Foundries and fabricators still grind large castings and welded frames by hand. The work is heavy and dusty, and hard to staff. They need a floor-mounted industrial robot arm with two belt grinding heads. It goes to a clamped part, roughs it with one belt and finishes it with the other, without stopping to change tools. It works two shifts a day in grinding dust. Its controller stands outside the cell and is supplied separately.

The maker is a heavy machine builder with its own machining, fabrication and assembly halls. It can buy from foundries, forges, moulders, press shops, gear cutters, printing bureaus and catalogue suppliers.

| Target | Value |
|---|---|
| Volume | 40 a year |
| Payload at the flange, tool included | 700 kg, centred 150 mm beyond the flange |
| Reach, swing axis to wrist centre | at least 2,500 mm |
| Swing | at least ±160° |
| Speed | at least 60°/s for the three main axes, 80°/s for the wrist |
| Total mass, for the halls' cranes | at most 4,000 kg |
| Base, on M24 floor anchors | within 1,100 × 1,100 mm |
| Both heads, in plan | within 2,100 × 1,800 mm |
| Tool flange | ISO 9409-1, 250 mm bolt circle |
| Abrasive belts, as stocked | 140 × 2,960 mm |
| Belt speed and power, each head | at least 30 m/s and 4 kW |
| Grinding force | set up to 300 N, held over ±10 mm of part error |
| Belt change | one person, 5 minutes |
| Supplies | 400 V three-phase, 6 bar air, 250 mm dust ducts |
| Protection | IP54 |
| Works cost, without controller | at most €170,000 |

## Design

**What 700 kg asks of the joints**

1. The flange stands 300 mm from the bend axis, so the payload's centre is 450 mm out: 700 × 9.81 × 0.45 = 3.1 kN m. With a 1,285 mm forearm held level, the same load turns the elbow with 700 × 9.81 × 1.735 = 11.9 kN m. Forearm and wrist add an estimated 3.6, which makes 15.5 kN m. The elbow is the critical axis, and weight beyond it is the dearest weight in the machine.

**Keeping the elbow drive off the elbow**

2. A motor and reducer at the elbow would weigh about 240 kg. At full reach, with the lower arm leaning 83° forward, they add 240 × 9.81 × 1.11 = 2.6 kN m to the shoulder, which already needs an estimated 10.8 of its reducer's 12. So the elbow drive sits on the shoulder axis. It turns a 500 mm crank, and a rod as long as the 1,120 mm lower arm moves the forearm's 500 mm tail.

3. The shoulder and elbow drives face each other on the turret's two cheeks. If the lower arm hung on its reducer alone, its 116 kN would tilt the bearings with 116 × 0.25 = 29 kN m, against a rating of 22. A trunnion on the arm's other side therefore runs in rollers in the crank and takes about 60 kN.

**Holding the arm up within four tonnes**

4. Without help the shoulder needs an estimated 19.0 kN m at full reach, more than its reducer's 12. A counterweight on a 0.6 m lever would have to weigh 8.2 / (9.81 × 0.6 × sin 83°) = 1.4 t, which takes the machine to about 4.7 t. Two spring cans do it with 260 kg. Each holds three nested springs, together 62 N/mm. At 83° they pull 17.5 kN each on a 234 mm lever: 8.2 kN m.

**Motors, ratios and speed**

5. The cost aim favours few types. One 53 N m motor serves all three main axes and one 24 N m motor all three wrist axes.

| Axis | Ratio | Motor's continuous torque at the joint | Top speed |
|---|---|---|---|
| Swing | 208 | 53 × 208 × 0.82 = 9.0 kN m | 80°/s |
| Shoulder | 300 | 53 × 300 × 0.9 = 14.3 kN m | 80°/s |
| Elbow | 360 | 53 × 360 × 0.9 = 17.2 kN m | 80°/s |
| Roll, bend | 234 | 24 × 234 × 0.8 = 4.5 kN m | 100°/s |
| Tool | 105 | 24 × 105 × 0.76 = 1.9 kN m | 160°/s |

The elbow motor turns fastest, at 80 / 6 × 360 = 4,800 rpm of its 5,000. The swing reducer's taper rollers bear 75 kN m of tilt, against an estimated 47 at rest and 65 when the arm starts or stops.

6. Motors at the wrist would give short shafts. But moving three motors of 24 kg from behind the elbow to the wrist adds 71 × 9.81 × 1.67 = 1.2 kN m to the elbow, which has none to spare. They stay behind it and drive through three concentric shafts. The two inner ones come in two lengths each, with a bearing at the joint against whirling. Mitre and spur gears carry the motion round the bend through a single cheek.

**Twelve lines through a turning joint**

7. Ten cables and two hoses rise through an 86 mm tube in the hollow swing reducer. Led straight from the sockets they would take ±180° over about 0.8 m and pull at the contacts. So they are clamped at the top of the tube and again in the base, with a slack loop between. The free length is 310 in the tube, 173 in the bend, 398 round the loop and 218 back to the clamp, or 1.1 m. That is 164°/m for lines rated at 360.

**Pressing with a set force**

8. Letting the whole arm follow the part means accelerating tonnes to correct millimetres. Instead each head, about 180 kg, floats ±15 mm on an air slide. Its 80 mm cylinder gives 3,016 N at 6 bar. With 1,766 N of head to lift, 1,250 N remain.

9. A 250 mm contact wheel directly on the motor shaft would run at 38 m/s. The motor is 230 mm across, though, so the wheel would stand only 10 mm proud of it. A toothed belt, 32:44, drives a 350 mm wheel instead: 2,900 × 32 / 44 × π × 0.35 / 60 = 38.7 m/s. The motors point inward between the heads, which keeps the tool narrow.

10. Wheel and idler are carried from the inner side only, and the guard door's posts stand inside the belt's loop. With the door off, the belt slides straight out. An air cylinder with 40 mm of stroke tensions it.

**Shapes and processes for forty a year**

11. Arms, turret and wrist housings are ductile iron sand castings, and the base is grey iron. Welded boxes need no patterns, but every machine would then pay for many plates, long seams and stress relief. Castings take at least 1.2° of draft on most walls, 3 mm of stock on machined faces, and cores that leave room for cables and gears. One shoulder plate pattern serves both cheeks, and one aluminium drive frame serves both heads.

12. Guards and brackets are laser-cut and bent sheet, which needs no press tools. Pivot pins and spur gears are 42CrMo4, ground where they run. The battery box is sintered nylon, since 40 a year do not pay for a mould.

**Making**

- Cast, then mill: base, turret, arms, crank, rod, wrist housings, gear case, drive frames.
- Turn and grind: pins, trunnion, shafts, spindles. Hob, harden and grind the spur gears.
- Weld: spring cans, belt guards, side bracket.
- Buy: servo motors with brakes, cycloidal reducers, mitre gears, bearings, seals, grinding motors, air slides, tensioners, toothed belts, cable clamps.

**Assembly**

1. Bolt the swing reducer to the turret in its turning stand and the base to the reducer. Feed in the harness, clamp it at mid-swing and close the base.
2. Join lower arm and crank on the bench and lower them between the cheeks. Fit reducers, plates and motors from outside.
3. Pin rod and forearm, and peel the shims to preload the taper rollers. Then fit the swing motor.
4. Build the wrist on the bench, slide it into the forearm, then fit gear case and wrist motors.
5. Hang the closed spring cans, then fit adapter, heads, conduit and grease.

**Service**

- The toothed belt comes out through a hatch under the grinding motor; guard and wheel stay on.
- To renew the swing harness, the robot must be lifted off the floor. That is the price of the closed base. Nobody may reach in from below while it hangs, so it needs a stand, open in the middle, to be bolted onto first; the stand's hold against tipping has to be worked out.

**Check against the brief**

- Payload: to be tested. Bend and shoulder have a small margin. The elbow reducer is at its 15.5 kN m mean rating with the forearm level, and about 1% over it when the forearm dips 8°. That costs a little life, not strength: the reducer may take 2.5 times its rating to start and stop. The 450 kg tool asks an estimated 11.
- Reach: met, 2,823 mm, with the controller holding the angle between the arms to 156°.
- Swing: met, ±180°.
- Speeds: the ratios allow 80°/s and at least 100°/s. Under full payload to be tested: lifting it at full reach at 60°/s takes 15.5 × 1.05 / 0.9 = 18 kW for a moment from the 8 kW elbow motor. Whether it can give the 48 N m at 3,600 rpm, and how warm it gets, has to be worked out first; if it falls short, a larger motor is needed.
- Mass: met on estimate. The budget is 2,800 + 450 = 3,250 kg; a piece-by-piece estimate gives 3,560.
- Base: met, 830 × 937 mm over the sockets, with 26 mm holes for the anchors.
- Heads in plan: met, 1,844 × 1,598 mm over door knobs and dust spouts.
- Tool flange: the 250 mm bolt circle is met; its ten M12 threads and 160 mm pilot are still to be checked against ISO 9409-1.
- Supplies and ducts: met, with a 400 V power socket fed from the controller and two 6 bar couplings on the base, and a 250 mm spout on each head.
- Stocked belts: met. The path is 2,962 mm with 15 mm of the tensioner's stroke left, and the tensioner takes up the difference.
- Belt speed and power: met, 38.7 m/s from a 5.5 kW motor.
- Grinding force: the ±15 mm travel is met; steadiness at 300 N is to be tested.
- Belt change: to be tested. The door has one knob but also two screws that need a key.
- IP54: to be tested.
- Two shifts a day: life not shown. It must be reckoned for reducers, bearings, springs and swing harness from a typical day's grinding.
- Cost: not costed. Parts and hours must be priced against the €170,000 before release. Shared motors, shared castings and sheet guards serve it.

Accepted trade-offs: the end-stop buffers take only a slow overrun and must be renewed after a runaway. While the tool's conduit is on, roll and tool rotation are held to its slack.

Two points stay open here. In a runaway the arm's dog strikes its stop block with 450 kN, which presses the saddle with 400 MPa; the casting's strength under that blow is still to be calculated. So are the angles that the conduit leaves, and whether both belts then reach the part.

To change before release: the angle between the two arms has no buffer, only the controller's limit. That is not enough with 700 kg overhead: lower arm and crank must get buffered stops against each other, just outside both ends of the controller's range, and their room and their strength in a runaway have to be worked out. The model still lacks both these stops and the stand for renewing the swing harness.

design.py (build123d, millimetres) builds the pieces and their assembly, and ends with product, the parts list, where each made piece names the folder of its shop programs. Part 1 of 6:

FILE: design.py
"""Six-axis parallel-link robot of 700 kg payload with two abrasive belt heads."""
import math
from bisect import bisect
from collections import defaultdict, namedtuple
from functools import cache
from itertools import accumulate

from build123d import *


# A machined feature opens toward a side, starts at a level on that axis, and lies at spots on the other two axes.
Pad = namedtuple("Pad", "side level spots d rise inner", defaults=(8, 0))
Bore = namedtuple("Bore", "side level spots d depth cored lead", defaults=(0, 0))
Holes = namedtuple("Holes", "side level spots d depth kind through fine", defaults=("drill", True, 0))
# Turned pieces are steps of (diameter, from, to) along z; a fourth number is the length of a 30 degree lead-in for a lip seal.
PITCH = {3: 0.5, 4: 0.7, 5: 0.8, 6: 1, 8: 1.25, 10: 1.5, 12: 1.75, 16: 2, 20: 2.5, 24: 3}
TAP_DRILL = {3: 2.5, 4: 3.3, 5: 4.2, 6: 5, 8: 6.8, 10: 8.5, 12: 10.2, 16: 14, 20: 17.5}
CLEAR = {3: 3.4, 4: 4.5, 5: 5.5, 6: 6.6, 8: 9, 10: 11, 12: 13.5, 16: 17.5, 20: 22}
HEAD = {3: 5.5, 4: 7, 5: 8.5, 6: 10, 8: 13, 10: 16, 12: 18, 16: 24, 20: 30}
MIDDLE = [(0, 0)]
PLUG_D, PLUG_PITCH, PLUG_LENGTH, NIPPLE_D = 10, 1, 8, 6  # taper plug DIN 906 and grease nipple DIN 71412
SIDES = {"left": -1, "right": 1}


def polar(radius, angle, centre=(0, 0)):
    return centre[0] + radius * math.cos(math.radians(angle)), centre[1] + radius * math.sin(math.radians(angle))


def ring(d, count, start=0, centre=(0, 0), skip=()):
    return [polar(d / 2, start + 360 * k / count, centre) for k in range(count) if k not in skip]


def grid(first, second):
    return [(a, b) for a in first for b in second]


def stepped(start, *runs):
    """Turned steps from their diameters and the places where they end."""
    return [(d, begin, end) for (d, end), begin in zip(runs, [start, *(end for _, end in runs)])]


def taps(side, level, spots, d, depth, through=False):
    return Holes(side, level, spots, d, depth, "tap", through)


def both(feature):
    """A feature and its twin on the opposite face."""
    return [feature, feature._replace(side="-" + feature.side[1], level=-feature.level)]


def thread_pitch(holes):
    return holes.fine or PITCH.get(holes.d, 0)


def plug_taps(side, level, spots, through=False):
    """A taper plug wedges tight in this thread and seals it."""
    return Holes(side, level, spots, PLUG_D, PLUG_LENGTH, "tap", through, PLUG_PITCH)


def ports(side, level, spots, depth, way=6):
    """Tapped for a grease plug, and drilled on into the room behind by a way that the plug cannot pass."""
    return [plug_taps(side, level, spots), Holes(side, level, spots, way, depth)]


def nipple_ports(side, level, spots, depth):
    return [taps(side, level, spots, NIPPLE_D, 10), Holes(side, level, spots, 4, depth)]


def dowels(side, level, spots, through=0):
    """Reamed for dowels 8 x 24: blind, or through a plate of that thickness."""
    return Holes(side, level, spots, 8, through or 18, "ream", bool(through))


def sunk(holes, far_end=False, d=16):
    """Tooling holes with room for the clamping screws' heads under the faces that are milled."""
    far = holes._replace(side={"+": "-", "-": "+"}[holes.side[0]] + holes.side[1], level=holes.level + holes.depth * (1 if holes.side[0] == "-" else -1))
    return [holes, *(end._replace(d=d, depth=10, through=False) for end in (holes, far)[:1 + far_end])]


# ---------------------------------------------------------------- axes and pose
SHOULDER = (-410, 940)  # y, z of J2 and J3
ARM_LENGTH, FOREARM_RISE, FOREARM_LENGTH, HAND_LENGTH = 1120, 250, 1285, 300
CRANK_LENGTH = 500
LEAN, PITCH_UP, BEND = -20, 27, -87
J2_RANGE, J3_RANGE = (-64, 90), (-130, 30)  # from upright, and from level
DRAFT, STOCK = 1.2, 3  # degrees and machining stock of all castings
PRESS, RUN = 0.04, 0.06  # a shaft's oversize in a press fit and undersize in a running fit
SEAT_FIT, SLIP = 0.03, 0.05  # undersize of a P7 bore for a taper roller cup; oversize of a keyed sliding bore
SHAFT_FIT, HUB_FIT = 0.013, 0.015  # oversize of a k5 seat and of a servo's k6 shaft end; undersize of the N6 bore in a large gear
RING_FIT, AXLE_FIT = 0.02, 0.01  # undersize of an N7 bore for an outer ring that turns, and of the h6 axle in its inner ring
CLOSING = 0.02  # oversize of a bearing seat in a tube: the gear that is shrunk on over it closes it by as much


def tight(d):
    """The size of a shaft that is shrunk into an H7 hole: twice the hole's tolerance or more over it."""
    return round(d + min(0.0016 * d + 0.01, 0.1), 2)


def gear_bore(d):
    """A large gear slips on at 120 C. A small one has an H6 bore: a stud in the shaft's end draws it on, with 11 kN on a shaft of 20."""
    return d - HUB_FIT if d > 35 else d


# ---------------------------------------------------------------- bought units
# race: width of each main bearing; section: its outside less its bore; blind: where the bore of a solid unit ends
Reducer = namedtuple("Reducer", "d flange barrel length spigot_d spigot carrier_d reach bore ratio case_screw case_spots carrier_screw carrier_spots race blind section", defaults=(14, 0, 30))
# Its two taper roller bearings carry the whole robot: at full reach 700 kg tilt them with 47 kN m, and with 65 when J2 and J3 start or stop.
SWING_REDUCER = Reducer(560, 157, 560, 157, 470, 10, 400, 173, 141, 52, 16, ring(515, 16, 11.25), 20, ring(340, 12, 15), race=36, section=60)
SHOULDER_REDUCER = Reducer(520, 30, 450, 140, 400, 6, 380, 150, 56, 300, 16, ring(485, 24, 90, skip=[0]), 20, ring(310, 12, 15), blind=102)
CRANK_NOSE = (436, 30)  # J3 has no balancer: its reducer has wider discs, in a nose that reaches into the crank
CRANK_REDUCER = SHOULDER_REDUCER._replace(length=SHOULDER_REDUCER.length + CRANK_NOSE[1], reach=SHOULDER_REDUCER.reach + CRANK_NOSE[1], ratio=360)
WRIST_REDUCER = Reducer(310, 52, 310, 52, 230, 6, 230, 84, 59, 95, 10, ring(282, 16, 11.25), 16, ring(180, 8, 22.5))
ROLL_REDUCER = WRIST_REDUCER._replace(flange=100, length=100, reach=132, bore=66, race=25)  # its taper rollers carry the whole wrist: 7.4 kN m at rated load
HAND_REDUCER = Reducer(270, 59, 270, 59, 190, 15, 170, 73, 31, 105, 10, ring(240, 12, 15), 12, ring(125, 8, 22.5), blind=52)
SWING_CASE_SEAT, HAND_CASE_SEAT, SHOULDER_GRIP, WRIST_GRIP = 135, 48, 124, 56  # where the heads of the case screws bear, and what the carrier screws clamp
ROLL_INPUT, INPUT_SEAL = (65, 54, 16, 44), (65, 85, 8)  # outside, inside, and from and to behind the case where the roll tube grips it
ROLL_PORTS = [hole for port in ports("+X", ROLL_REDUCER.d / 2, [(0, ROLL_REDUCER.length / 2)], 26) for hole in both(port)]
SWING_PORT = ports("-Y", -SWING_REDUCER.d / 2, [(0, 100)], 51)  # grease goes in here and rises through the gear chamber to the deck
Servo = namedtuple("Servo", "square length pilot shaft shaft_length screw spots flange torque peak")
MAIN_SERVO = Servo(174, 280, 114.3, 35, 79, 12, ring(200, 4, 45), 18, 53, 215)
WRIST_SERVO = Servo(142, 250, 110, 24, 58, 10, ring(165, 4, 45), 16, 24, 65)
BEARINGS = {"2930": (150, 210, 36), "6822": (110, 140, 16), "32016": (80, 125, 29), "6014": (70, 110, 20), "6009": (45, 75, 16), "6809": (45, 58, 7), "6006": (30, 55, 13),
            "6205": (25, 52, 15), "3005": (25, 47, 16), "6204": (20, 47, 14), "NKI20": (20, 32, 16), "6804": (20, 32, 7)}
KEY_WIDTH, KEY_LENGTH = 6, 18
KEY_SUNK, KEY_PROUD = {6: 3.5, 10: 5}, {6: 2.5, 8: 3, 10: 3, 20: 4.5}  # DIN 6885-1, by the key's width
MOTOR_KEY = {24: 8, 28: 8, 35: 10, 58: 10, 120: 20}  # key widths by shaft
SPINDLE_KEY = (10, 32)

# ---------------------------------------------------------------- base
BASE_D, BASE_WIDTH, BASE_FOOT, BASE_TOP, BASE_CEILING, BASE_REAR = 900, 830, 32, 205, 140, 452
BASE_RIBS = [33, 60, 120, 147, 213, 240, 300, 327]
BASE_ANCHORS = Holes("+Z", BASE_FOOT, [polar(400, side + a) for side in (90, 270) for a in (-47, -22, 22, 47)], 26, BASE_FOOT)
BASE_EYES = taps("+Z", BASE_FOOT, grid((-370, 370), (-125, 125)), 20, BASE_FOOT, True)
BASE_TOOLING = sunk(Holes("-Z", -STOCK, [polar(430, 215), polar(430, 35)], 8, BASE_FOOT + STOCK), d=24)
PANEL_SIZE, PANEL_WINDOW, PANEL_Z, PANEL_THICK, GASKET = (200, 140), (156, 90), 88, 3, 2
PANEL_BACK = BASE_REAR + GASKET
BASE_COVER_D, BASE_COVER_Z, BASE_COVER_THICK, BASE_MOUTH = 588, 12, 2, 544  # a cover in a recess of the foot closes the connection room
BASE_COVER_TAPS = taps("-Z", BASE_COVER_Z, ring(568, 12, 15), 6, 10)
PANEL_TAPS = taps("+Y", BASE_REAR, grid((-90, 0, 90), (PANEL_Z - 59, PANEL_Z + 59)), 6, 12)
SOCKETS = [(0, PANEL_Z + 22), *grid((-56, -11, 30, 61), [PANEL_Z - 23])]  # power, then the bulkheads
BULKHEADS = [("Signal", 25), ("Tool", 32), ("Air", 16), ("Air", 16)]  # by their threads: no plug fits a socket of another kind
SWING_STOP_TAPS = taps("+Z", 168, grid((-60, -20, 20, 60), [-335]), 12, 16)  # for the optional block that the turret's dog meets
POWER_CUTOUT, POWER_SPOTS = (108, 35), grid((-65, 65), (-16, 16))  # bulkhead housing, size 24 B
EARTH_TAP = taps("+Z", 170, [(0, 410)], 8, 18)  # for the protective earth's lug, kept free of paint
BOX_X, BOX_SIZE, BOX_HEIGHT, BOX_WALL = -374, (76, 170), 105, 3
BOX_FEET, BOX_LID_SPOTS = grid([0], (-20, 70)), grid((-30, 30), (-77, 77))
BOARD_SIZE, BOARD_Y, BOARD_Z, BOARD_THICK = (50, 40), -50, 12, 1.6
BOARD_SPOTS = grid((-21, 21), (-16, 16))
BOX_TAPS = taps("+Z", BASE_FOOT, [(BOX_X + x, y) for x, y in BOX_FEET], 6, 14)
BATTERY_WAY = Holes("-X", -330, [(BOARD_Y, 90)], 12, 65)
HOLDER_Y, HOLDER_Z, HOLDER_D, HOLDER_THICK, HOLDER_EARS = 136, 77, 126, 20, (204, 20)  # hangs under the milled ceiling, and carries the harness's fixed clamp
HOLDER_PIN, HOLDER_UNDER = (6, 20), BASE_CEILING - HOLDER_EARS[1]  # two pins in the base locate it, and two screws hold it
HOLDER_TAPS = taps("-Z", BASE_CEILING, grid((-92, 92), [HOLDER_Y]), 6, 14)
HOLDER_PIN_SEATS = Holes("-Z", BASE_CEILING, grid((-76, 76), [HOLDER_Y]), HOLDER_PIN[0], 16, "ream", False)
HOLDER_CUTS = [Holes("-Z", HOLDER_UNDER, holes.spots, d, HOLDER_EARS[1]) for holes, d in ((HOLDER_TAPS, CLEAR[6]), (HOLDER_PIN_SEATS, HOLDER_PIN[0] + 0.4))]
BASE_CUTS = [
    Pad("+Z", BASE_TOP, MIDDLE, 600, 4, 400), Bore("+Z", BASE_TOP, MIDDLE, SWING_REDUCER.carrier_d, 8, 104, 1), Bore("+Z", BASE_TOP - 8, MIDDLE, 120, 12, 104, 1),
    Pad("-Z", 0, MIDDLE, 960, 4, 540), Pad("-Z", BASE_COVER_Z, MIDDLE, BASE_COVER_D + 4, BASE_COVER_Z, BASE_MOUTH - 8), Pad("-Z", BASE_CEILING, MIDDLE, 390, 4, 280),
    Pad("+Y", BASE_REAR, [(0, PANEL_Z)], 300, 4), Holes("+Z", BASE_TOP - 8, SWING_REDUCER.carrier_spots, CLEAR[20], BASE_TOP - 8 - BASE_CEILING),
    BASE_ANCHORS, BASE_EYES, *BASE_TOOLING, BASE_COVER_TAPS, PANEL_TAPS, BOX_TAPS, BATTERY_WAY, EARTH_TAP, SWING_STOP_TAPS, HOLDER_TAPS, HOLDER_PIN_SEATS]

# ---------------------------------------------------------------- turret
TURRET_FOOT, DECK, DECK_UNDER, SADDLE, CHEEK_IN, CHEEK_OUT, CHEEK_R = 325, 514, 492, 605, 218, 318, 288
TURRET_SIDE = CHEEK_OUT + STOCK
SWING_FACE = BASE_TOP - 8 + SWING_REDUCER.reach  # the reducer reaches up into the turret's foot
CHAMBER_R, CHAMBER_WALL = 231, 16  # the J1 gears' own chamber, blasted and sealed with oil-proof primer; 14 litres of grease cover the teeth
SADDLE_UNDER, SADDLE_WINDOW, SADDLE_WINDOW_AT, SADDLE_COVER = 575, (80, 200), (0, -330), (124, 244, 3)  # the dry hollow round the chamber is cored through this window
SADDLE_TAPS = taps("+Z", SADDLE, grid((-52, 52), (SADDLE_WINDOW_AT[1] - 90, SADDLE_WINDOW_AT[1] + 90)), 6, 12)
CORE_HOLE, CORE_HOLE_AT, CORE_HOLE_Y = 50, (0, 456), 356  # and through this hole at the rear
# Rows of a sculpted body: place along it, from and to across, half width the other way, fullness of the section.
BOWL_ROWS = [(322, -300, 292, 292, 2), (350, -385, 320, 320, 2.1), (400, -480, 342, 342, 2.3), (455, -555, 350, 350, 2.5), (500, -590, 350, 350, 2.5), (530, -590, 338, 338, 2.5)]
BOWL_ROOM = [(375, -370, 300, 300, 2.1), (410, -455, 320, 320, 2.3), (455, -525, 328, 328, 2.4), (DECK_UNDER, -555, 326, 326, 2.4)]
Gear = namedtuple("Gear", "module teeth width bore")
SWING_WHEEL, SWING_PINION, SWING_GEAR_Z = Gear(3, 96, 30, 120), Gear(3, 24, 38, 35), 440
SWING_PINION_HUB, SWING_BEARING_Z = (56, 76), 474  # the wheel's own bearing sits just above it, in a boss under the deck
SWING_MOTOR_ANGLE = 150
SWING_MOTOR = polar(SWING_WHEEL.module * (SWING_WHEEL.teeth + SWING_PINION.teeth) / 2, SWING_MOTOR_ANGLE)
SWING_MOTOR_TAPS = taps("+Z", DECK, ring(200, 4, 45, SWING_MOTOR), 12, 24)
TUBE_SEAL, TUBE_SEAT, TUBE_BORE, TUBE_DROP = (95, 120, 12), 98, 86, 345
CABLE_TUBE = [(TUBE_SEAL[0] - RUN, -TUBE_DROP, 45 - TUBE_DROP, 5), (TUBE_SEAL[0] + 0.3, 45 - TUBE_DROP, -22), (tight(TUBE_SEAT), -22, 0), (106, 0, 4)]
CONDUIT_SOCKET = (225, 130)
# A stop block's toe on the saddle, the way in y that its buffer looks, and how far its link has turned forward when its dog strikes: 2 degrees past the range.
Stop = namedtuple("Stop", "x y way turn")
ARM_STOPS = [Stop(x, -568, -1, J2_RANGE[1] + 2) for x in (-95, -19)]
CRANK_STOP = Stop(112, -450, -1, 2 - J3_RANGE[0])
ARM_REAR_STOP, CRANK_REAR_STOP = Stop(-120, -305, 1, J2_RANGE[0] - 2), Stop(112, -225, 1, -2 - J3_RANGE[1])
STOPS = [*ARM_STOPS, CRANK_STOP, ARM_REAR_STOP, CRANK_REAR_STOP]
# The controller's limits and the brakes stop the axes. In a runaway the buffer is crushed and must be renewed, and the dog meets the block,
# whose heel bears on the end of a pocket in the saddle: a blow of 450 kN presses it with 400 MPa, and the screws carry no shear.
STOP_SIZE, STOP_TILT, BUFFER_UP, BUFFER_HEIGHT = (70, 92, 64), 30, 34, 28
STOP_SUNK, POCKET_R, POCKET_UNDER, POCKET_WALL = 16, 10, 554, 14  # the saddle is thickened under each pocket
STOP_POCKETS = [(row[0].x - STOP_SIZE[0] / 2 - POCKET_R, row[-1].x + STOP_SIZE[0] / 2 + POCKET_R, *sorted(row[0].y - row[0].way * y for y in (-POCKET_R, STOP_SIZE[1])))
                for row in (ARM_STOPS, [CRANK_STOP], [ARM_REAR_STOP], [CRANK_REAR_STOP])]
STOP_HOLES = Holes("+Z", STOP_SIZE[2], grid((-21, 21), (50, 79)), CLEAR[12], STOP_SIZE[2] + STOP_SUNK)
STOP_SLOPE, BUFFER_TAP = Rot(-STOP_TILT, 0, 0), taps("-Y", 0, [(0, BUFFER_UP)], 10, 20)
CHEEK_TAPS = [taps("-Y", y, [(-258, z)], d, 22) for y, z, d in ((-689, 993, 16), (-692, 926, 8))]  # for a cable holder
FRONT_TAPS = taps("+Z", SADDLE, grid((-12, 32), [-600]), 8, 14)
RISER_Y, RISER_ZS, RISER_SPAN, RISER_SQUARE, RISER_STAND = -250, (590, 670), (230, 1075), 40, 50
RISER_TAPS = taps("-X", -TURRET_SIDE, grid([RISER_Y], RISER_ZS), 10, 24)
SIDE_TAPS = taps("+X", TURRET_SIDE, grid((-420, -250), [575]), 10, 24)
SOCKET_TAPS = taps("+Z", DECK, ring(84, 2, 90, CONDUIT_SOCKET), 6, 12)
DECK_PORTS = ports("+Z", DECK, [(120, 170)], DECK - DECK_UNDER)  # vents the gear chamber, 60 outside the wheel's teeth
CHEEK_TOOLING = both(Holes("+X", TURRET_SIDE, [(-590, 675), (-180, 690), (-150, 760)], 8, TURRET_SIDE - CHEEK_IN))
DECK_TOOLING = Holes("+Z", DECK + 8, [(-40, 195), (195, 10), (70, 100), (-170, -50)], 8, 30)
TURRET_CUTS = [
    Pad("-Z", TURRET_FOOT, MIDDLE, 630, 4, 550), Pad("-Z", SWING_FACE - STOCK, MIDDLE, SWING_REDUCER.d + 4, SWING_FACE - TURRET_FOOT, 550), Pad("-Z", SWING_FACE, MIDDLE, SWING_REDUCER.d + 4, 4, 450),
    Bore("-Z", SWING_FACE, MIDDLE, SWING_REDUCER.spigot_d, 12, 2 * CHAMBER_R, 1), taps("-Z", SWING_FACE, SWING_REDUCER.case_spots, 16, 28),
    Pad("-Z", SWING_BEARING_Z, MIDDLE, 200, 4, 120), Bore("-Z", SWING_BEARING_Z, MIDDLE, BEARINGS["6822"][1], BEARINGS["6822"][2] + 1, 132, 1),
    Pad("+Z", DECK, [SWING_MOTOR], 240, 8, 108), Pad("+Z", DECK, MIDDLE, 110, 8, 84), Pad("+Z", DECK, [CONDUIT_SOCKET], 110, 8), Pad("+Z", DECK, DECK_PORTS[0].spots, 36, 8),
    Bore("+Z", DECK, [SWING_MOTOR], MAIN_SERVO.pilot, 23, 108, 1), Bore("+Z", DECK, MIDDLE, TUBE_SEAT, 23, 88, 1),
    SWING_MOTOR_TAPS, SOCKET_TAPS, SADDLE_TAPS, *DECK_PORTS,
    *both(Pad("+X", CHEEK_OUT, [SHOULDER], 580, 4, 514)), *both(Pad("+X", CHEEK_OUT - SHOULDER_REDUCER.flange, [SHOULDER], 510, 4, 440)),
    *both(Bore("+X", CHEEK_OUT, [SHOULDER], SHOULDER_REDUCER.d + 1, SHOULDER_REDUCER.flange, 514, 1)),
    *both(Bore("+X", CHEEK_OUT - SHOULDER_REDUCER.flange, [SHOULDER], SHOULDER_REDUCER.barrel, 71, 444, 1)),
    *both(taps("+X", CHEEK_OUT - SHOULDER_REDUCER.flange, [(SHOULDER[0] + a, SHOULDER[1] + b) for a, b in SHOULDER_REDUCER.case_spots], 16, 36)),
    taps("+Z", SADDLE - STOP_SUNK, [(s.x + a, s.y - s.way * b) for s in STOPS for a, b in STOP_HOLES.spots], 12, 22), *CHEEK_TAPS, FRONT_TAPS, RISER_TAPS, SIDE_TAPS, *CHEEK_TOOLING, DECK_TOOLING]

PLATE_THICK, PLATE_BOSS, PLATE_SEAT, ANCHOR_RISE, ANCHOR_BOSS = 28, 67, 18, 235, 47  # the round motor plate on each cheek
PLATE_TAPS = taps("+Z", PLATE_THICK, grid((-175, 175), (40, 90)), 8, 13)
PLATE_PORTS = ports("+Z", PLATE_THICK, ring(330, 2, 60), PLATE_THICK - 7)  # grease into the reducer and out of it
LOWER_PIN_SEAT, DRAW_HEAD = (66, 8), (32, 21)  # diameter and depth: a screw M20 draws each balancer pin into its seat from behind
PLATE_TOOLING = sunk(Holes("-Z", -STOCK, ring(430, 2, 0), 8, PLATE_THICK + STOCK))
PLATE_CUTS = [
    Pad("-Z", 0, MIDDLE, 560, 4, 380), Bore("-Z", 0, MIDDLE, SHOULDER_REDUCER.spigot_d, 7, 150, 1),
    Pad("+Z", PLATE_BOSS, MIDDLE, 270, 4, 100), Bore("+Z", PLATE_BOSS, MIDDLE, MAIN_SERVO.pilot, 10, 108, 1),
    Pad("+Z", ANCHOR_BOSS, [(0, ANCHOR_RISE)], 96, 4), Bore("+Z", ANCHOR_BOSS, [(0, ANCHOR_RISE)], *LOWER_PIN_SEAT, 0, 1),
    Bore("-Z", 0, [(0, ANCHOR_RISE)], *DRAW_HEAD), Holes("-Z", DRAW_HEAD[1], [(0, ANCHOR_RISE)], CLEAR[20], ANCHOR_BOSS - LOWER_PIN_SEAT[1] - DRAW_HEAD[1]),
    Pad("+Z", PLATE_SEAT, SHOULDER_REDUCER.case_spots, 27, 11), Holes("+Z", PLATE_SEAT, SHOULDER_REDUCER.case_spots, CLEAR[16], PLATE_SEAT),
    taps("+Z", PLATE_BOSS, MAIN_SERVO.spots, 12, 22), PLATE_TAPS, *PLATE_PORTS, *PLATE_TOOLING]

# ---------------------------------------------------------------- lower arm, crank and rod
DISC_D, DISC_FACE, FORK_IN, FORK_OUT, CROTCH, EAR_D, ARM_WALL = 470, 174, 148, 240, 1000, 184, 24
ARM_ROWS = [(-50, -141, 60, 136, 7), (150, -146, 62, 140, 7), (240, -160, 67, 140, 6), (320, -190, 100, 138, 5), (435, -212, 176, 135, 4.5),
            (584, -226, 234, 130, 4.5), (790, -232, 238, 120, 5), (1000, -234, 236, 104, 6), (1120, -234, 234, 80, 7)]
ARM_ROOM = [(-70, -112, 36, 108, 4), (240, -130, 42, 114, 4), (320, -163, 72, 113, 4), (435, -186, 147, 111, 4), (584, -201, 207, 106, 4), (790, -208, 213, 96, 4), (965, -208, 210, 82, 4)]
ARM_SCOOPS = [(150, (10, -200, CROTCH), (10, -279, 620)), (220, (0, 245, CROTCH), (0, 328, 500))]  # radius and two points of the axis: front, rear
TAIL_RELIEF, TAIL_RELIEF_AT = [(126, 112), (40, 144)], (130, 1050)  # lets the arm stretch to its full reach
CROTCH_WAY = (0, -18)  # where the cables leave the lower arm
PIN_BARREL, PIN_FLANGE, PIN_SPOTS = 95, 160, ring(130, 6)
PILOT = 6  # depth of the recess that takes a carrier
# The arm's second bearing: a trunnion on its right side runs in rollers in the crank's hub. At full reach with 700 kg they take about 60 of its 116 kN,
# which leaves the J2 reducer 8 kN m of tilt and offsets the rod's pull on the J3 reducer
TRUNNION_FACE, TRUNNION_PILOT, TRUNNION_FLOOR, TRUNNION_BOSS, TRUNNION_SEAL = 65, 8, 20, (210, 20), (170, 200, 12)
TRUNNION_SPOTS = ring(84, 8, 22.5)
ARM_TOOLING = sunk(Holes("-X", -DISC_FACE - 5, grid((-150, 150), [-150]), 8, 70))
ARM_TOOLING += [hole for ear in both(Holes("+X", FORK_OUT + STOCK, ring(140, 2, 30, (0, ARM_LENGTH)), 8, 98)) for hole in sunk(ear)]
ARM_CUTS = [
    Pad("-X", -DISC_FACE, MIDDLE, DISC_D + 6, 8, 190), Bore("-X", -DISC_FACE, MIDDLE, SHOULDER_REDUCER.carrier_d, PILOT, 190, 1),
    taps("-X", PILOT - DISC_FACE, SHOULDER_REDUCER.carrier_spots, 20, 30),
    Pad("+X", TRUNNION_FACE, MIDDLE, TRUNNION_BOSS[0] + 6, 6), Bore("+X", TRUNNION_FACE, MIDDLE, TRUNNION_SEAL[0], TRUNNION_PILOT, 0, 1), taps("+X", TRUNNION_FACE - TRUNNION_PILOT, TRUNNION_SPOTS, 12, 22),
    *both(Pad("+X", FORK_OUT, [(0, ARM_LENGTH)], EAR_D + 10, 4, 80)), *both(Bore("+X", FORK_OUT, [(0, ARM_LENGTH)], PIN_BARREL, 93, 88, 1)),
    *both(taps("+X", FORK_OUT, [(y, ARM_LENGTH + z) for y, z in PIN_SPOTS], 12, 24)), *ARM_TOOLING]
CRANK_IN, CRANK_FACE, CRANK_BOSS, ROD_HALF, EYE_D = 72, DISC_FACE - CRANK_NOSE[1], 160, 48, 176
CRANK_HUB, CRANK_WEB, CRANK_HUB_R = CRANK_IN + 2, 88, 128  # the web begins where the trunnion's bearing does
TRUNNION_D, TRUNNION_BORE, TRUNNION_WIDTH = BEARINGS["2930"]
TRUNNION_END = CRANK_WEB + TRUNNION_WIDTH
TRUNNION_LENGTH = TRUNNION_END - TRUNNION_FACE + TRUNNION_PILOT
TRUNNION = [(TRUNNION_D + SHAFT_FIT, 0, TRUNNION_WIDTH), (TRUNNION_SEAL[0] - RUN / 2, TRUNNION_WIDTH, TRUNNION_LENGTH, 3)]
TRUNNION_HOLLOW = stepped(0, (110, TRUNNION_LENGTH - TRUNNION_FLOOR), (56, TRUNNION_LENGTH))
TRUNNION_CUTS = [Holes("+Z", TRUNNION_LENGTH, TRUNNION_SPOTS, CLEAR[12], TRUNNION_FLOOR)]
CRANK_PORT = ports("-Z", -DISC_D / 2, [(TRUNNION_END + 5, 0)], 100, 8.5)  # to the room behind the rollers
CRANK_TOOLING = [Holes("+X", CRANK_FACE + STOCK, ring(350, 2, 60), d, depth, through=through) for d, depth, through in ((8, CRANK_FACE + STOCK - CRANK_WEB, True), (16, 16, False))]
CRANK_CUTS = [
    Pad("+X", DISC_FACE, MIDDLE, DISC_D + 6, 4, 430), Pad("+X", CRANK_FACE + STOCK, MIDDLE, CRANK_NOSE[0] + 6, CRANK_NOSE[1], 415),
    Pad("+X", CRANK_FACE, MIDDLE, CRANK_NOSE[0] + 6, 4, 180), Bore("+X", CRANK_FACE, MIDDLE, CRANK_REDUCER.carrier_d, PILOT, 190, 1),
    Pad("+X", TRUNNION_END, MIDDLE, 272, CRANK_FACE - PILOT - TRUNNION_END, 180), Bore("+X", TRUNNION_END, MIDDLE, TRUNNION_BORE - RING_FIT, TRUNNION_WIDTH, 190, 1),
    Bore("+X", CRANK_WEB, MIDDLE, TRUNNION_SEAL[1], CRANK_WEB - CRANK_HUB + 0.5, 190),
    taps("+X", CRANK_FACE - PILOT, CRANK_REDUCER.carrier_spots, 20, 30),
    Pad("+X", CRANK_BOSS, [(CRANK_LENGTH, 0)], EAR_D + 10, 4, 80), Bore("+X", CRANK_BOSS, [(CRANK_LENGTH, 0)], PIN_BARREL, CRANK_BOSS - CRANK_IN - 1.5, 88, 1),
    taps("+X", CRANK_BOSS, [(CRANK_LENGTH + y, z) for y, z in PIN_SPOTS], 12, 24), *CRANK_TOOLING, *CRANK_PORT]
ROD_EYES = [(0, 0), (0, ARM_LENGTH)]
ROD_TOOLING = Holes("+X", 12, grid([0], (200, 920)), 8, 24)
HUB_HALF, HUB_R, TAIL_IN, TAIL_OUT = 140, 98, 52, 115
PIVOT_D, PIVOT_BORE, PIVOT_WIDTH = BEARINGS["32016"]
# Laminated shims, 2 thick as sold, lie under each pin's flange and under the crank pin's cap. Peeling them moves the cones inward: at about 1 they are preloaded.
# The flange's shim is in halves, which come out sideways when two jacking screws have eased the pin back
SHIM, SHIM_GAP, PRELOAD, JACK_SPOTS = 1, 12, 0.03, ring(130, 2, 90)
SEAL_LEAD, PIVOT_SEAL = 4, (PIN_BARREL, PIVOT_BORE, 10)
RECESS = SEAL_LEAD + 1 + PIVOT_SEAL[2]  # each bearing lies so far behind its face, under a lip seal that runs on the pin's barrel
HUB_CAP, HUB_CAP_X = (115, 10), HUB_HALF - RECESS - PIVOT_WIDTH - 4  # shuts each elbow bearing off from the forearm's hollow
HUB_PORTS = nipple_ports("-Z", 1 - HUB_R, grid((-HUB_CAP_X - 2, HUB_CAP_X + 2), [0]), 41)
ROD_PORTS = nipple_ports("+Y", EYE_D / 2, ROD_EYES, 32)
ROD_CUTS = [*both(Pad("+X", ROD_HALF, ROD_EYES, EYE_D + 10, 4, 100)), *both(Bore("+X", ROD_HALF, ROD_EYES, PIVOT_BORE - SEAT_FIT, RECESS + PIVOT_WIDTH, 114, 1)), ROD_TOOLING, *ROD_PORTS]
ELBOW_CAP, PIN_HEAD = 30, 17  # flange thicknesses
UPPER_PIN_SEAT = (60, 70)  # diameter and depth


def pivot_pin(ear, face, journal, head):
    """From the ear that its flange lies on, past the face of the link that it carries, into the bearing."""
    cone = face - RECESS - ear
    return [(PIVOT_D + SHAFT_FIT, cone - journal, cone - PRELOAD), (PIN_BARREL - RUN, cone - PRELOAD, SHIM, SEAL_LEAD), (PIN_FLANGE, SHIM, head)]


CAP_SPOTS, CAP_PILOT, CAP_THICK = ring(48, 4), 4, 18
PIN_CAP = [(PIVOT_D - RUN, -CAP_PILOT, 0), (PIN_BARREL - RUN, 0, CAP_THICK, SEAL_LEAD)]
PIN_CAP_CUTS = [Holes("+Z", CAP_THICK, CAP_SPOTS, CLEAR[8], CAP_THICK + CAP_PILOT)]
ELBOW_PIN, TAIL_PIN = pivot_pin(FORK_OUT, HUB_HALF, PIVOT_WIDTH, ELBOW_CAP), pivot_pin(TAIL_OUT, ROD_HALF, PIVOT_WIDTH, PIN_HEAD)
CRANK_PIN = pivot_pin(CRANK_BOSS, ROD_HALF, PIVOT_WIDTH, PIN_HEAD)
CRANK_PIN.insert(0, (PIVOT_D - AXLE_FIT, RECESS - ROD_HALF + CAP_PILOT + SHIM - CRANK_BOSS, CRANK_PIN[0][1]))  # the cone that the cap adjusts can slide
DRAW_SEAT = ELBOW_PIN[0][1] + DRAW_HEAD[1]
ELBOW_PIN_CUTS = [Bore("+Z", ELBOW_CAP, MIDDLE, *UPPER_PIN_SEAT, 0, 1), Bore("+Z", ELBOW_CAP, PIN_SPOTS, 20, ELBOW_CAP - PIN_HEAD), Holes("+Z", PIN_HEAD, PIN_SPOTS, CLEAR[12], PIN_HEAD - SHIM),
                  taps("+Z", ELBOW_CAP, JACK_SPOTS, 10, ELBOW_CAP - SHIM, True), Bore("-Z", ELBOW_PIN[0][1], MIDDLE, *DRAW_HEAD),
                  Holes("-Z", DRAW_SEAT, MIDDLE, CLEAR[20], ELBOW_CAP - UPPER_PIN_SEAT[1] - DRAW_SEAT)]
TAIL_PIN_CUTS = [Holes("+Z", PIN_HEAD, PIN_SPOTS, CLEAR[12], PIN_HEAD - SHIM), taps("+Z", PIN_HEAD, JACK_SPOTS, 10, PIN_HEAD - SHIM, True)]
CRANK_PIN_CUTS = [*TAIL_PIN_CUTS, taps("-Z", CRANK_PIN[0][1], CAP_SPOTS, 8, 21)]

# ---------------------------------------------------------------- balancers
CAN_X, CAN_D, CAN_WALL, CAN_TOP, CAN_LID, CAN_LENGTH, COVER_THICK = 400, 254, 16, -85, 25, 622, 20
CAN_BOTTOM = CAN_TOP - CAN_LID - CAN_LENGTH
CAN_BORE, GUIDE_RING = CAN_D - 2 * CAN_WALL + 0.5, (2.5, 15)  # honed; thickness and width of the tape that guides the pull plate in it
CAN_SPOTS = ring(CAN_D - CAN_WALL, 6)
CAN_CUTS = [taps("-Z", 0, CAN_SPOTS, 8, 22)]
CAN_LID_STEPS = [(CAN_BORE - 0.3, -4, 0), (CAN_D, 0, CAN_LID)]
CAN_RIB_ZS, CAN_RIB_ANGLES, CAN_RIB_THICK = (-265, -675), (42, 138), 10
Coil = namedtuple("Coil", "outer wire coils step")
COILS = {"Outer spring": Coil(216, 20, 7, 0), "Middle spring": Coil(168, 16, 9, 6), "Inner spring": Coil(128, 12, 12, 12)}
SPRING_STEPS = [(c.outer - 2 * c.wire - 2, c.step, c.step + 6) for c in COILS.values()]
COVER_STEPS, COVER_BORE = [(CAN_D, -COVER_THICK, 0), *SPRING_STEPS], [(44, -COVER_THICK, 18)]
WIPER_CIRCLE = 84
COVER_CUTS = [Bore("-Z", -COVER_THICK, CAN_SPOTS, 14, 8), Holes("-Z", 8 - COVER_THICK, CAN_SPOTS, CLEAR[8], COVER_THICK - 8), taps("-Z", -COVER_THICK, ring(WIPER_CIRCLE, 4), 6, 14)]
PULL_PLATE, PULL_PLATE_BORE = [(CAN_BORE - 2, -22, 0), *SPRING_STEPS], [(21, -22, 18)]
GUIDE_GROOVE = (CAN_BORE - 2 * GUIDE_RING[0] - 0.4, -18.5, GUIDE_RING[1] - 18.5)
PULL_ROD_D, PULL_ROD_LENGTH = 36, 618
PULL_ROD_CUTS = [taps("-Z", 0, MIDDLE, 20, 40), taps("+Z", PULL_ROD_LENGTH, MIDDLE, 20, 40)]
EYE_WIDTH, EYE_R, EYE_REACH, BUSH_D, BALANCER_PIN_D = 50, 48, 85, 50, 40
CAN_SPAN = math.dist(polar(ARM_LENGTH, 90 + LEAN), (0, ANCHOR_RISE))  # from pin to pin
SPRING_FITTED, SPRING_FREE = EYE_REACH + PULL_ROD_LENGTH + SPRING_STEPS[-1][2] - CAN_SPAN - CAN_BOTTOM, 620
EYE_PORT = nipple_ports("-X", -EYE_R, MIDDLE, EYE_R - BUSH_D / 2 + 1)
EYE_CUTS = [Bore("+Z", EYE_WIDTH / 2, MIDDLE, BUSH_D, EYE_WIDTH, 0, 1), *EYE_PORT]
ROD_END_CUTS = [*EYE_CUTS, taps("+X", EYE_REACH, MIDDLE, 20, 36)]
EYE_SEAL, THRUST_WASHER = (BALANCER_PIN_D, BUSH_D, 4), (BALANCER_PIN_D + 0.3, 60, 1.5)  # on each side of an eye
BUSH_HALF, EYE_ROOM = EYE_WIDTH / 2 - EYE_SEAL[2], EYE_WIDTH / 2 + THRUST_WASHER[2] + 0.2
PIVOT_BUSH, PIVOT_BUSH_BORE = ([(d, -BUSH_HALF, BUSH_HALF)] for d in (tight(BUSH_D), BALANCER_PIN_D + 0.1))  # a bush's bore closes as it is pressed in
BUSH_GROOVES, BUSH_WAY = [(BUSH_D - 2, -3, 3), (BALANCER_PIN_D + 2, -3, 3)], Holes("+X", BUSH_D / 2, MIDDLE, 4, 6)  # lead the grease to the pin
GUIDE_BUSH, GUIDE_BUSH_BORE = [(56, -4, 0), (tight(44), 0, 38)], [(PULL_ROD_D + 0.2, -4, 38)]
WIPER, WIPER_CAP = (PULL_ROD_D, 46, 5), [(104, -18, 0)]
WIPER_CAP_BORE = [(WIPER[1], -18, -13), (40, -13, -4), (57, -4, 0)]  # wiper, grease room and the guide bush's flange
WIPER_PORT = nipple_ports("+Y", WIPER_CAP[0][0] / 2, [(0, -8.5)], 33)
WIPER_CAP_CUTS = [Holes("-Z", -18, ring(WIPER_CIRCLE, 4, 45), CLEAR[6], 18), *WIPER_PORT]
PIN_SHANK, PIN_BLEND = 52, 30  # 19 kN at full stretch bend the upper pin with 160 MPa at the blend and 120 at the mouth of its seat


def balancer_pin(root, d, seat, shank=None):
    shoulder = CAN_X - root - EYE_ROOM
    foot = [(d - AXLE_FIT, -seat, 0), (shank, 0, shoulder)] if shank else [(d - AXLE_FIT, -seat, shoulder)]
    return [*foot, (BALANCER_PIN_D - RUN, shoulder, shoulder + 2 * EYE_ROOM)]


# The draw screw presses the lower pin's foot with 50 MPa, and the balancer lifts 30.
UPPER_PIN, LOWER_PIN = balancer_pin(FORK_OUT + ELBOW_CAP, *UPPER_PIN_SEAT, PIN_SHANK), balancer_pin(CHEEK_OUT + ANCHOR_BOSS, *LOWER_PIN_SEAT)
UPPER_PIN_CUTS, LOWER_PIN_CUTS = ([taps("+Z", pin[-1][2], MIDDLE, 12, 22), taps("-Z", pin[0][1], MIDDLE, 20, depth)] for pin, depth in ((UPPER_PIN, 30), (LOWER_PIN, 23)))

# ---------------------------------------------------------------- forearm and wrist drives
J4 = (0, FOREARM_RISE)
CROSS_Y, NECK_FACE = 280, 400  # the cross shafts and the J4 carrier, behind the wrist centre
NOSE, FOREARM_REAR, NOSE_FLANGE = NECK_FACE + ROLL_REDUCER.reach - FOREARM_LENGTH, 150, 24
FOREARM_ROWS = [(NOSE + 11, 128, 372, 122, 2), (-600, 124, 376, 125, 2.1), (-420, 112, 380, 130, 2.6), (-280, 78, 384, 134, 3.6), (-160, 14, 386, 135, 4.6),
                (-60, -52, 386, 135, 5), (30, -62, 384, 135, 5), (132, -18, 374, 130, 4.6)]
FOREARM_ROOM = [(NOSE + 31, 149, 351, 101, 2), (-600, 144, 356, 105, 2.1), (-420, 133, 360, 110, 2.5), (-280, 101, 364, 114, 3.3), (-160, 40, 366, 115, 4), (-60, -20, 366, 115, 4.2), (108, 5, 355, 111, 4)]
WINDOW_HALF = 76
JUNCTION, JUNCTION_FACE = (-60, 172), -138
MAIN_CABLES, TRUNKS, WRIST_LEADS = (17, 7), (19, 10), (12, 6)  # diameters: power with brake, and encoder
# Lanes in the J1 cable tube, each with its hole in the gland on top: J2, J3, J1 and the wrist's trunk, for power and for the encoders; the heads' cables; their air
MOTOR_LANES = [[polar(30, angle) for angle in angles] for angles in ((205, -25, 135, 250), (172, 4, 102, 290))]
HYBRID_D, HYBRID_LANES, HOSE_D, HOSE_LANES = 15, [polar(30, 70), polar(30, 34)], 10, grid((-7, 7), [0])
LANES = [*((d, lane) for main, trunk, lanes in zip(MAIN_CABLES, TRUNKS, MOTOR_LANES) for d, lane in zip([main] * 3 + [trunk], lanes)),
         *((HYBRID_D, lane) for lane in HYBRID_LANES), *((HOSE_D, lane) for lane in HOSE_LANES)]
GLAND_PLATE, GLAND_RUBBER, GLAND_BOLTS = 4, 20, grid([0], (-13, 13))
# A second gland clamps the lines in the base. Nothing holds them between the two: they hang down the tube and go round a slack loop,
# so that J1 twists them over all of this length
LOOP_TOP, LOOP_BEND = 180, 110  # where the bundle leaves the J1 axis, and the radius of its bends into the loop and out of it
LOOP_R, LOOP_ANGLE, LOOP_LAY = 95, 240, 0.85  # in the loop the lines lie together, at this share of their lanes' spread
# Where the lines pass each other between that clamp and their sockets, in the order of their lanes
FAN_Y, FAN_SPOTS = 290, [(35, 105), (-25, 95), (25, 80), (0, 105), (0, 90), (-45, 70), (-15, 45), (-40, 105), (-5, 65), (-25, 60), (15, 60), (10, 75)]
TRUNK_YS, LEAD_XS, LEAD_ZS = (-12, 17), (36, 64), (0, 26, -26)  # the junction box's glands
JUNCTION_FEET = [(-60, 0), *grid([60], (-43, 43))]
JUNCTION_TAPS = taps("-X", JUNCTION_FACE, [(JUNCTION[0] + y, JUNCTION[1] + z) for y, z in JUNCTION_FEET], 6, 12)
GEAR_CASE_SPOTS = ring(160, 6, 0, J4)
NOSE_SPOTS = [(x, FOREARM_RISE + z) for x, z in ROLL_REDUCER.case_spots]
FOREARM_CLAMP, FOREARM_CLAMP_Z = (0, -250), 400
FOREARM_TOOLING = sunk(Holes("-Y", NOSE - STOCK, ring(288, 2, 0, J4), 8, NOSE_FLANGE + 12), d=18)
SIDE_BOSSES = both(Holes("+X", 157, [(-640, 285), (-330, 185), (70, 310)], 8, 75))  # for equipment, and to rest on when it is milled
FOREARM_CUTS = [
    Pad("-Y", NOSE, [J4], 320, 3.5, 190), Bore("-Y", NOSE, [J4], ROLL_REDUCER.spigot_d, 7, 200, 1), Holes("-Y", NOSE, NOSE_SPOTS, CLEAR[10], NOSE_FLANGE),
    Pad("+Y", FOREARM_REAR, [J4], 210, 4, 90), Bore("+Y", FOREARM_REAR, [J4], 110, 12, 100, 1), taps("+Y", FOREARM_REAR, GEAR_CASE_SPOTS, 10, 20),
    *both(Pad("+X", HUB_HALF, MIDDLE, 204, 6, 100)), *both(Bore("+X", HUB_HALF, MIDDLE, PIVOT_BORE - SEAT_FIT, RECESS + PIVOT_WIDTH, 108, 1)),
    *both(Bore("+X", HUB_CAP_X + 4, MIDDLE, HUB_CAP[0], HUB_CAP[1] + 4, 108)), *HUB_PORTS,
    *both(Pad("+X", TAIL_OUT, [(CRANK_LENGTH, 0)], EAR_D + 6, 4, 80)), *both(Bore("+X", TAIL_OUT, [(CRANK_LENGTH, 0)], PIN_BARREL, 64, 88, 1)),
    *both(taps("+X", TAIL_OUT, [(CRANK_LENGTH + y, z) for y, z in PIN_SPOTS], 12, 24)),
    JUNCTION_TAPS, Bore("-X", JUNCTION_FACE, [JUNCTION], 60, 32), taps("+Z", FOREARM_CLAMP_Z, [FOREARM_CLAMP], 12, 20), *FOREARM_TOOLING, *SIDE_BOSSES]
ROLL_WHEEL, BEND_WHEEL, WRIST_PINION = Gear(2.5, 96, 25, 70), Gear(2.5, 96, 25, 45), Gear(2.5, 39, 25, 24)
PINION_HUB, ROLL_GEAR_Y, BEND_GEAR_Y, WRIST_MOTOR_SPLAY = (46, 57), 180, 212, 27.5
WRIST_MOTORS = [polar(ROLL_WHEEL.module * (ROLL_WHEEL.teeth + WRIST_PINION.teeth) / 2, 90 + way * WRIST_MOTOR_SPLAY, J4) for way in (1, -1)]
GEAR_CASE = [(-158, 100, 148), (158, 100, 148), (158, 482, 36), (-158, 482, 36)]  # corners with radii
GEAR_CASE_FLOOR, GEAR_CASE_REAR, MOTOR_PLATE_THICK, SPACER_LENGTH = 165, 245, 15, 70
MOTOR_PLATE_SPOTS = [(0, 111), *grid((-104, 104), [151]), *grid((-147, 147), [290]), (0, 471)]
GEAR_CASE_DOWELS = dowels("+Y", GEAR_CASE_REAR, grid((-147, 147), [255]))  # they keep the pinions' centre distances

GEAR_CASE_CUTS = [
    Pad("-Y", FOREARM_REAR, [J4], 220, 4, 90), Pad("+Y", GEAR_CASE_REAR, [(0, 300)], 480, 4, 240), Pad("+Y", GEAR_CASE_FLOOR, [J4], 200, 4, 90),
    Bore("-Y", FOREARM_REAR, [J4], 110, 8, 100, 1), Holes("+Y", GEAR_CASE_FLOOR, GEAR_CASE_SPOTS, CLEAR[10], 15), taps("+Y", GEAR_CASE_REAR, MOTOR_PLATE_SPOTS, 8, 20), GEAR_CASE_DOWELS]
MOTOR_FACE = GEAR_CASE_REAR + MOTOR_PLATE_THICK
GEAR_CASE_PORTS = ports("+Y", MOTOR_FACE, [(88, 250), (0, 162)], MOTOR_PLATE_THICK)  # for grease, 30 inside the wheels' teeth
MOTOR_PLATE_CUTS = [
    Bore("+Y", MOTOR_FACE, [*WRIST_MOTORS, J4], WRIST_SERVO.pilot, MOTOR_PLATE_THICK, 106, 1), Bore("+Y", MOTOR_FACE, MOTOR_PLATE_SPOTS, 15, 8),
    Holes("+Y", MOTOR_FACE - 8, MOTOR_PLATE_SPOTS, CLEAR[8], 7), *GEAR_CASE_PORTS, dowels("+Y", MOTOR_FACE, GEAR_CASE_DOWELS.spots, MOTOR_PLATE_THICK),
    taps("+Y", MOTOR_FACE, [(x + a, z + b) for x, z in (*WRIST_MOTORS, J4) for a, b in WRIST_SERVO.spots], 10, MOTOR_PLATE_THICK, True)]
COUPLING, KEY_HOLE = (66, 68, 24), 16  # diameter, length, and length of each hub; a hole that a key passes through
COUPLING_TAPS, COUPLING_SEAT = taps("+Y", -1, grid([-19], (COUPLING[2] / 2, COUPLING[1] - COUPLING[2] / 2)), 6, 30, True), 8  # a screw across each hub's slit
CLAMP_WAY = Holes("+X", WRIST_SERVO.square / 2, [(19, 35)], KEY_HOLE, 48)  # to the screw of the coupling's rear hub
SPACER_CUTS = [Bore("+Z", SPACER_LENGTH, MIDDLE, WRIST_SERVO.pilot, 8, 0, 1), Bore("+Z", SPACER_LENGTH - 8, MIDDLE, COUPLING[0] + 6, SPACER_LENGTH - 8),
               Holes("+Z", SPACER_LENGTH, WRIST_SERVO.spots, CLEAR[10], SPACER_LENGTH), CLAMP_WAY]
MITRE_SMALL, MITRE_LARGE = (3, 24, 14, 33, 59, 20), (5, 24, 22, 58, 78, 45)  # module, teeth, face, hub from and to, bore
MITRE_SHIM = 2  # behind each mitre gear, peeled to set its mounting distance
# A sunk screw and washer clamp each small gear, and its thread in the shaft's end draws gear and bearing on. Two threads in the gear take a puller
END_SCREW, GEAR_WASHER, SUNK_HEAD, PULLER_SPOTS, SHAFT_GEAR_HUB = (6, 16), (6.4, 26, 4), 13.44, ring(100, 2, 90), (32, 20)
SHAFT_COLLAR, END_THREAD = 4, {24: 8, 28: 10, 35: 12}  # a motor shaft's shoulder stands so far before its flange; its centre thread DIN 332, by the shaft
PINION_WASHER, SWING_WASHER, PULLEY_WASHER = (8.4, 34, 4), (13, 48, 5), (10.5, 40, 5)
CHEEK_FACE, CHEEK_FLOOR, CHEEK_BACK, CHEEK_COVER = -140, -152, -200, 8
BEND_TRAIN_X, HAND_TRAIN_X = -156, -178
TUBE_GEAR, SHAFT_GEAR, IDLER_GEAR, INPUT_GEAR = (Gear(2.5, 56, 18, bore) for bore in (45, 20, 47, 58))
IDLER_GEAR_BORE = [(IDLER_GEAR.bore - RING_FIT, 0, BEARINGS["3005"][2]), (42, BEARINGS["3005"][2], IDLER_GEAR.width)]
# The wrist's shafts, each measured from the apex of its mitre gears, and the roll tube from the elbow. Keys: where each key's middle lies.
# Only the seats are ground, and every bearing and gear stops against a shoulder, a spacer or a shim
Shaft = namedtuple("Shaft", "steps keys bore slot groove", defaults=((), None, None))
SMALL_SEAT, LARGE_SEAT, SMALL_RING = 20 + SHAFT_FIT, 45 + SHAFT_FIT, BEARINGS["6804"][1] + CLOSING
# A needle bearing close behind each small mitre gear takes its 1.1 kN, 3.1 at the motor's peak. The ball bearing further back takes 0.35 kN and the thrust.
NEEDLES = MITRE_SMALL[4] + MITRE_SHIM
SPACED, BALLS = NEEDLES + BEARINGS["NKI20"][2], (155, 162)  # where the spacers between the two begin; the ball bearing from and to
SNAP_RING = (29, 33, 1.2)
SNAP_GROOVE = (SNAP_RING[1], NEEDLES - 1.3, NEEDLES)
MITRE_END = [(SMALL_SEAT, SPACED), (19.8, BALLS[0]), (SMALL_SEAT, BALLS[1])]
CROSS_TUBE = Shaft(stepped(58, (LARGE_SEAT, 96), (44.8, 130), (LARGE_SEAT, 146), (52, 156), (LARGE_SEAT, 176)), [68, 166],
                   stepped(58, (SMALL_RING, BALLS[1]), (29, 169), (SMALL_RING, 176)), groove=SNAP_GROOVE)
CROSS_SHAFT = Shaft(stepped(34, *MITRE_END, (24, 169), (SMALL_SEAT, 197.5)), [45, 187])
# The J5 tube and the J6 shaft each come in two lengths, keyed and shrunk together. The bearing at that joint halves the shaft's span:
# in its tube it would whirl above 5000 rpm, and it runs at 2800.
TUBE_JOINT, HALF_SHAFT = (42, 575, 625), 617  # diameter, from and to; and the length of each half of the hand shaft
MITRE_TUBE = Shaft(stepped(58, (LARGE_SEAT, 120), (52, TUBE_JOINT[1]), (TUBE_JOINT[0] + PRESS, TUBE_JOINT[2])), [68, TUBE_JOINT[1] + 11],
                   stepped(58, (SMALL_RING, BALLS[1]), (29, TUBE_JOINT[2] - 7), (SMALL_RING, TUBE_JOINT[2])), groove=SNAP_GROOVE)
BEND_TUBE = Shaft(stepped(TUBE_JOINT[1], (52, 1192), (49, 1202), (LARGE_SEAT, 1242)), [1229], [TUBE_JOINT, *stepped(TUBE_JOINT[2], (39, 686), (29, 1235), (SMALL_RING, 1242))], slot=(KEY_WIDTH, 18))
HAND_SHAFT = Shaft(stepped(34, *MITRE_END, (24, TUBE_JOINT[2] - 7), (SMALL_SEAT, 34 + HALF_SHAFT)), [45, 22 + HALF_SHAFT])
SHAFT_MUFF = (36, TUBE_JOINT[2] + 2, 65 + HALF_SHAFT)
BODY_SHAFT = Shaft(stepped(-197.5, (SMALL_SEAT, -162), (25, MITRE_SMALL[3] - MITRE_SHIM), (SMALL_SEAT, NEEDLES), (19.8, 111), (SMALL_SEAT, 125)), [-187, 46])
ROLL_TUBE = Shaft(stepped(NOSE + ROLL_INPUT[2], (76, 138), (70 + SHAFT_FIT, 205)), [192], stepped(NOSE + ROLL_INPUT[2], (ROLL_INPUT[0], NOSE + ROLL_INPUT[3]), (55, 197), (58 + CLOSING, 205)),
                  slot=(10, 16))  # the slot takes the reducer's key
SPACERS = {"Short spacer": (45.2, 49, 8), "Long spacer": (45.2, 52, 34), "Roll spacer": (70.2, 78, 22), "Idler spacer": (25.2, 31, 6)}  # inside, outside, length
KEYED_SPACERS = {"Pinion spacer": (24, 36, 19), "Pulley spacer": (28, 42, 21)}  # from a motor's shoulder, over its key
INNER_SPACER, OUTER_SPACER = (20.4, 24, BALLS[0] - SPACED), (28.75, 31.75, BALLS[0] - SPACED - 0.2)
SLEEVE_D, SLEEVE_SHORT, SLEEVE_LONG = 140, 40, 66
CHEEK_SPOTS = [*(polar(95, a, (CROSS_Y, 0)) for a in range(-102, 103, 34)), *grid((190, 222), (-92, 92))]  # centred on the face, they press it with 20 MPa; the load lifts 4
CHEEK_DOWELS = Holes("-X", CHEEK_FACE, [polar(95, a, (CROSS_Y, 0)) for a in (-85, -51, 51, 85)], 12, 20, "ream", False)  # they carry the bending torque
NECK_PORTS = [hole for port in ports("+Z", 106, [(0, 258)], 48) for hole in both(port)]
NECK_CUTS = [
    Pad("+Y", NECK_FACE + 30, MIDDLE, 290, 4, 210), Bore("+Y", NECK_FACE + 30, MIDDLE, ROLL_REDUCER.carrier_d, 30, 132, 1), Bore("+Y", NECK_FACE, MIDDLE, SLEEVE_D, SLEEVE_SHORT + 0.1, 132, 1),
    taps("+Y", NECK_FACE, ROLL_REDUCER.carrier_spots, 16, 27),
    Pad("-X", CHEEK_FACE, [(CROSS_Y, 0)], 316, 6, 120), Bore("-X", CHEEK_FACE, [(CROSS_Y, 0)], SLEEVE_D, SLEEVE_LONG - 6, 132, 1), taps("-X", CHEEK_FACE, CHEEK_SPOTS, 12, 21), CHEEK_DOWELS, *NECK_PORTS]
CHEEK_CASE_SPOTS = ring(282, 16, 11.25, skip=(0, 1, 14, 15))
SIDE_TOOLING = sunk(Holes("+X", CHEEK_FACE + STOCK, grid([165], (-105, 105)), 8, 66), True)
CHEEK_SEAT, IDLER_SPOT, IDLER_PIN_D = CHEEK_BACK + 13, (CROSS_Y / 2, 0), BEARINGS["3005"][0]
CHEEK_CUTS = [
    Pad("+X", CHEEK_FACE, [(120, 0)], 560, 4), Bore("+X", CHEEK_FACE, MIDDLE, WRIST_REDUCER.spigot_d, 6, 60, 1), Bore("+X", CHEEK_FACE, [(CROSS_Y, 0)], SLEEVE_D, 6.1, 60, 1),
    Pad("-X", CHEEK_BACK, [(120, 0)], 560, 4), Bore("-X", CHEEK_BACK, CHEEK_SPOTS, 20, 13), Bore("-X", CHEEK_BACK, CHEEK_CASE_SPOTS, 18, 13),
    Holes("-X", CHEEK_SEAT, CHEEK_SPOTS, CLEAR[12], 47), Holes("-X", CHEEK_SEAT, CHEEK_CASE_SPOTS, CLEAR[10], 47),
    Pad("-X", CHEEK_FLOOR + 1, [IDLER_SPOT], 36, 3), Holes("+X", CHEEK_FACE, [IDLER_SPOT], IDLER_PIN_D, 12, "ream"), CHEEK_DOWELS._replace(side="+X"), *SIDE_TOOLING]
CHEEK_COVER_TAPS = taps("-X", CHEEK_BACK, [(-110, 0), *grid((-20, 100), (-100, 100)), *grid([206], (-113, 113)), *(polar(100, a, (CROSS_Y, 0)) for a in (-17, 17))], 6, 14)
COVER_DOWELS, CHEEK_PORTS = dowels("-X", CHEEK_BACK, grid([130], (-100, 100))), plug_taps("-X", CHEEK_BACK - CHEEK_COVER, [(70, 62), (210, -62)], True)
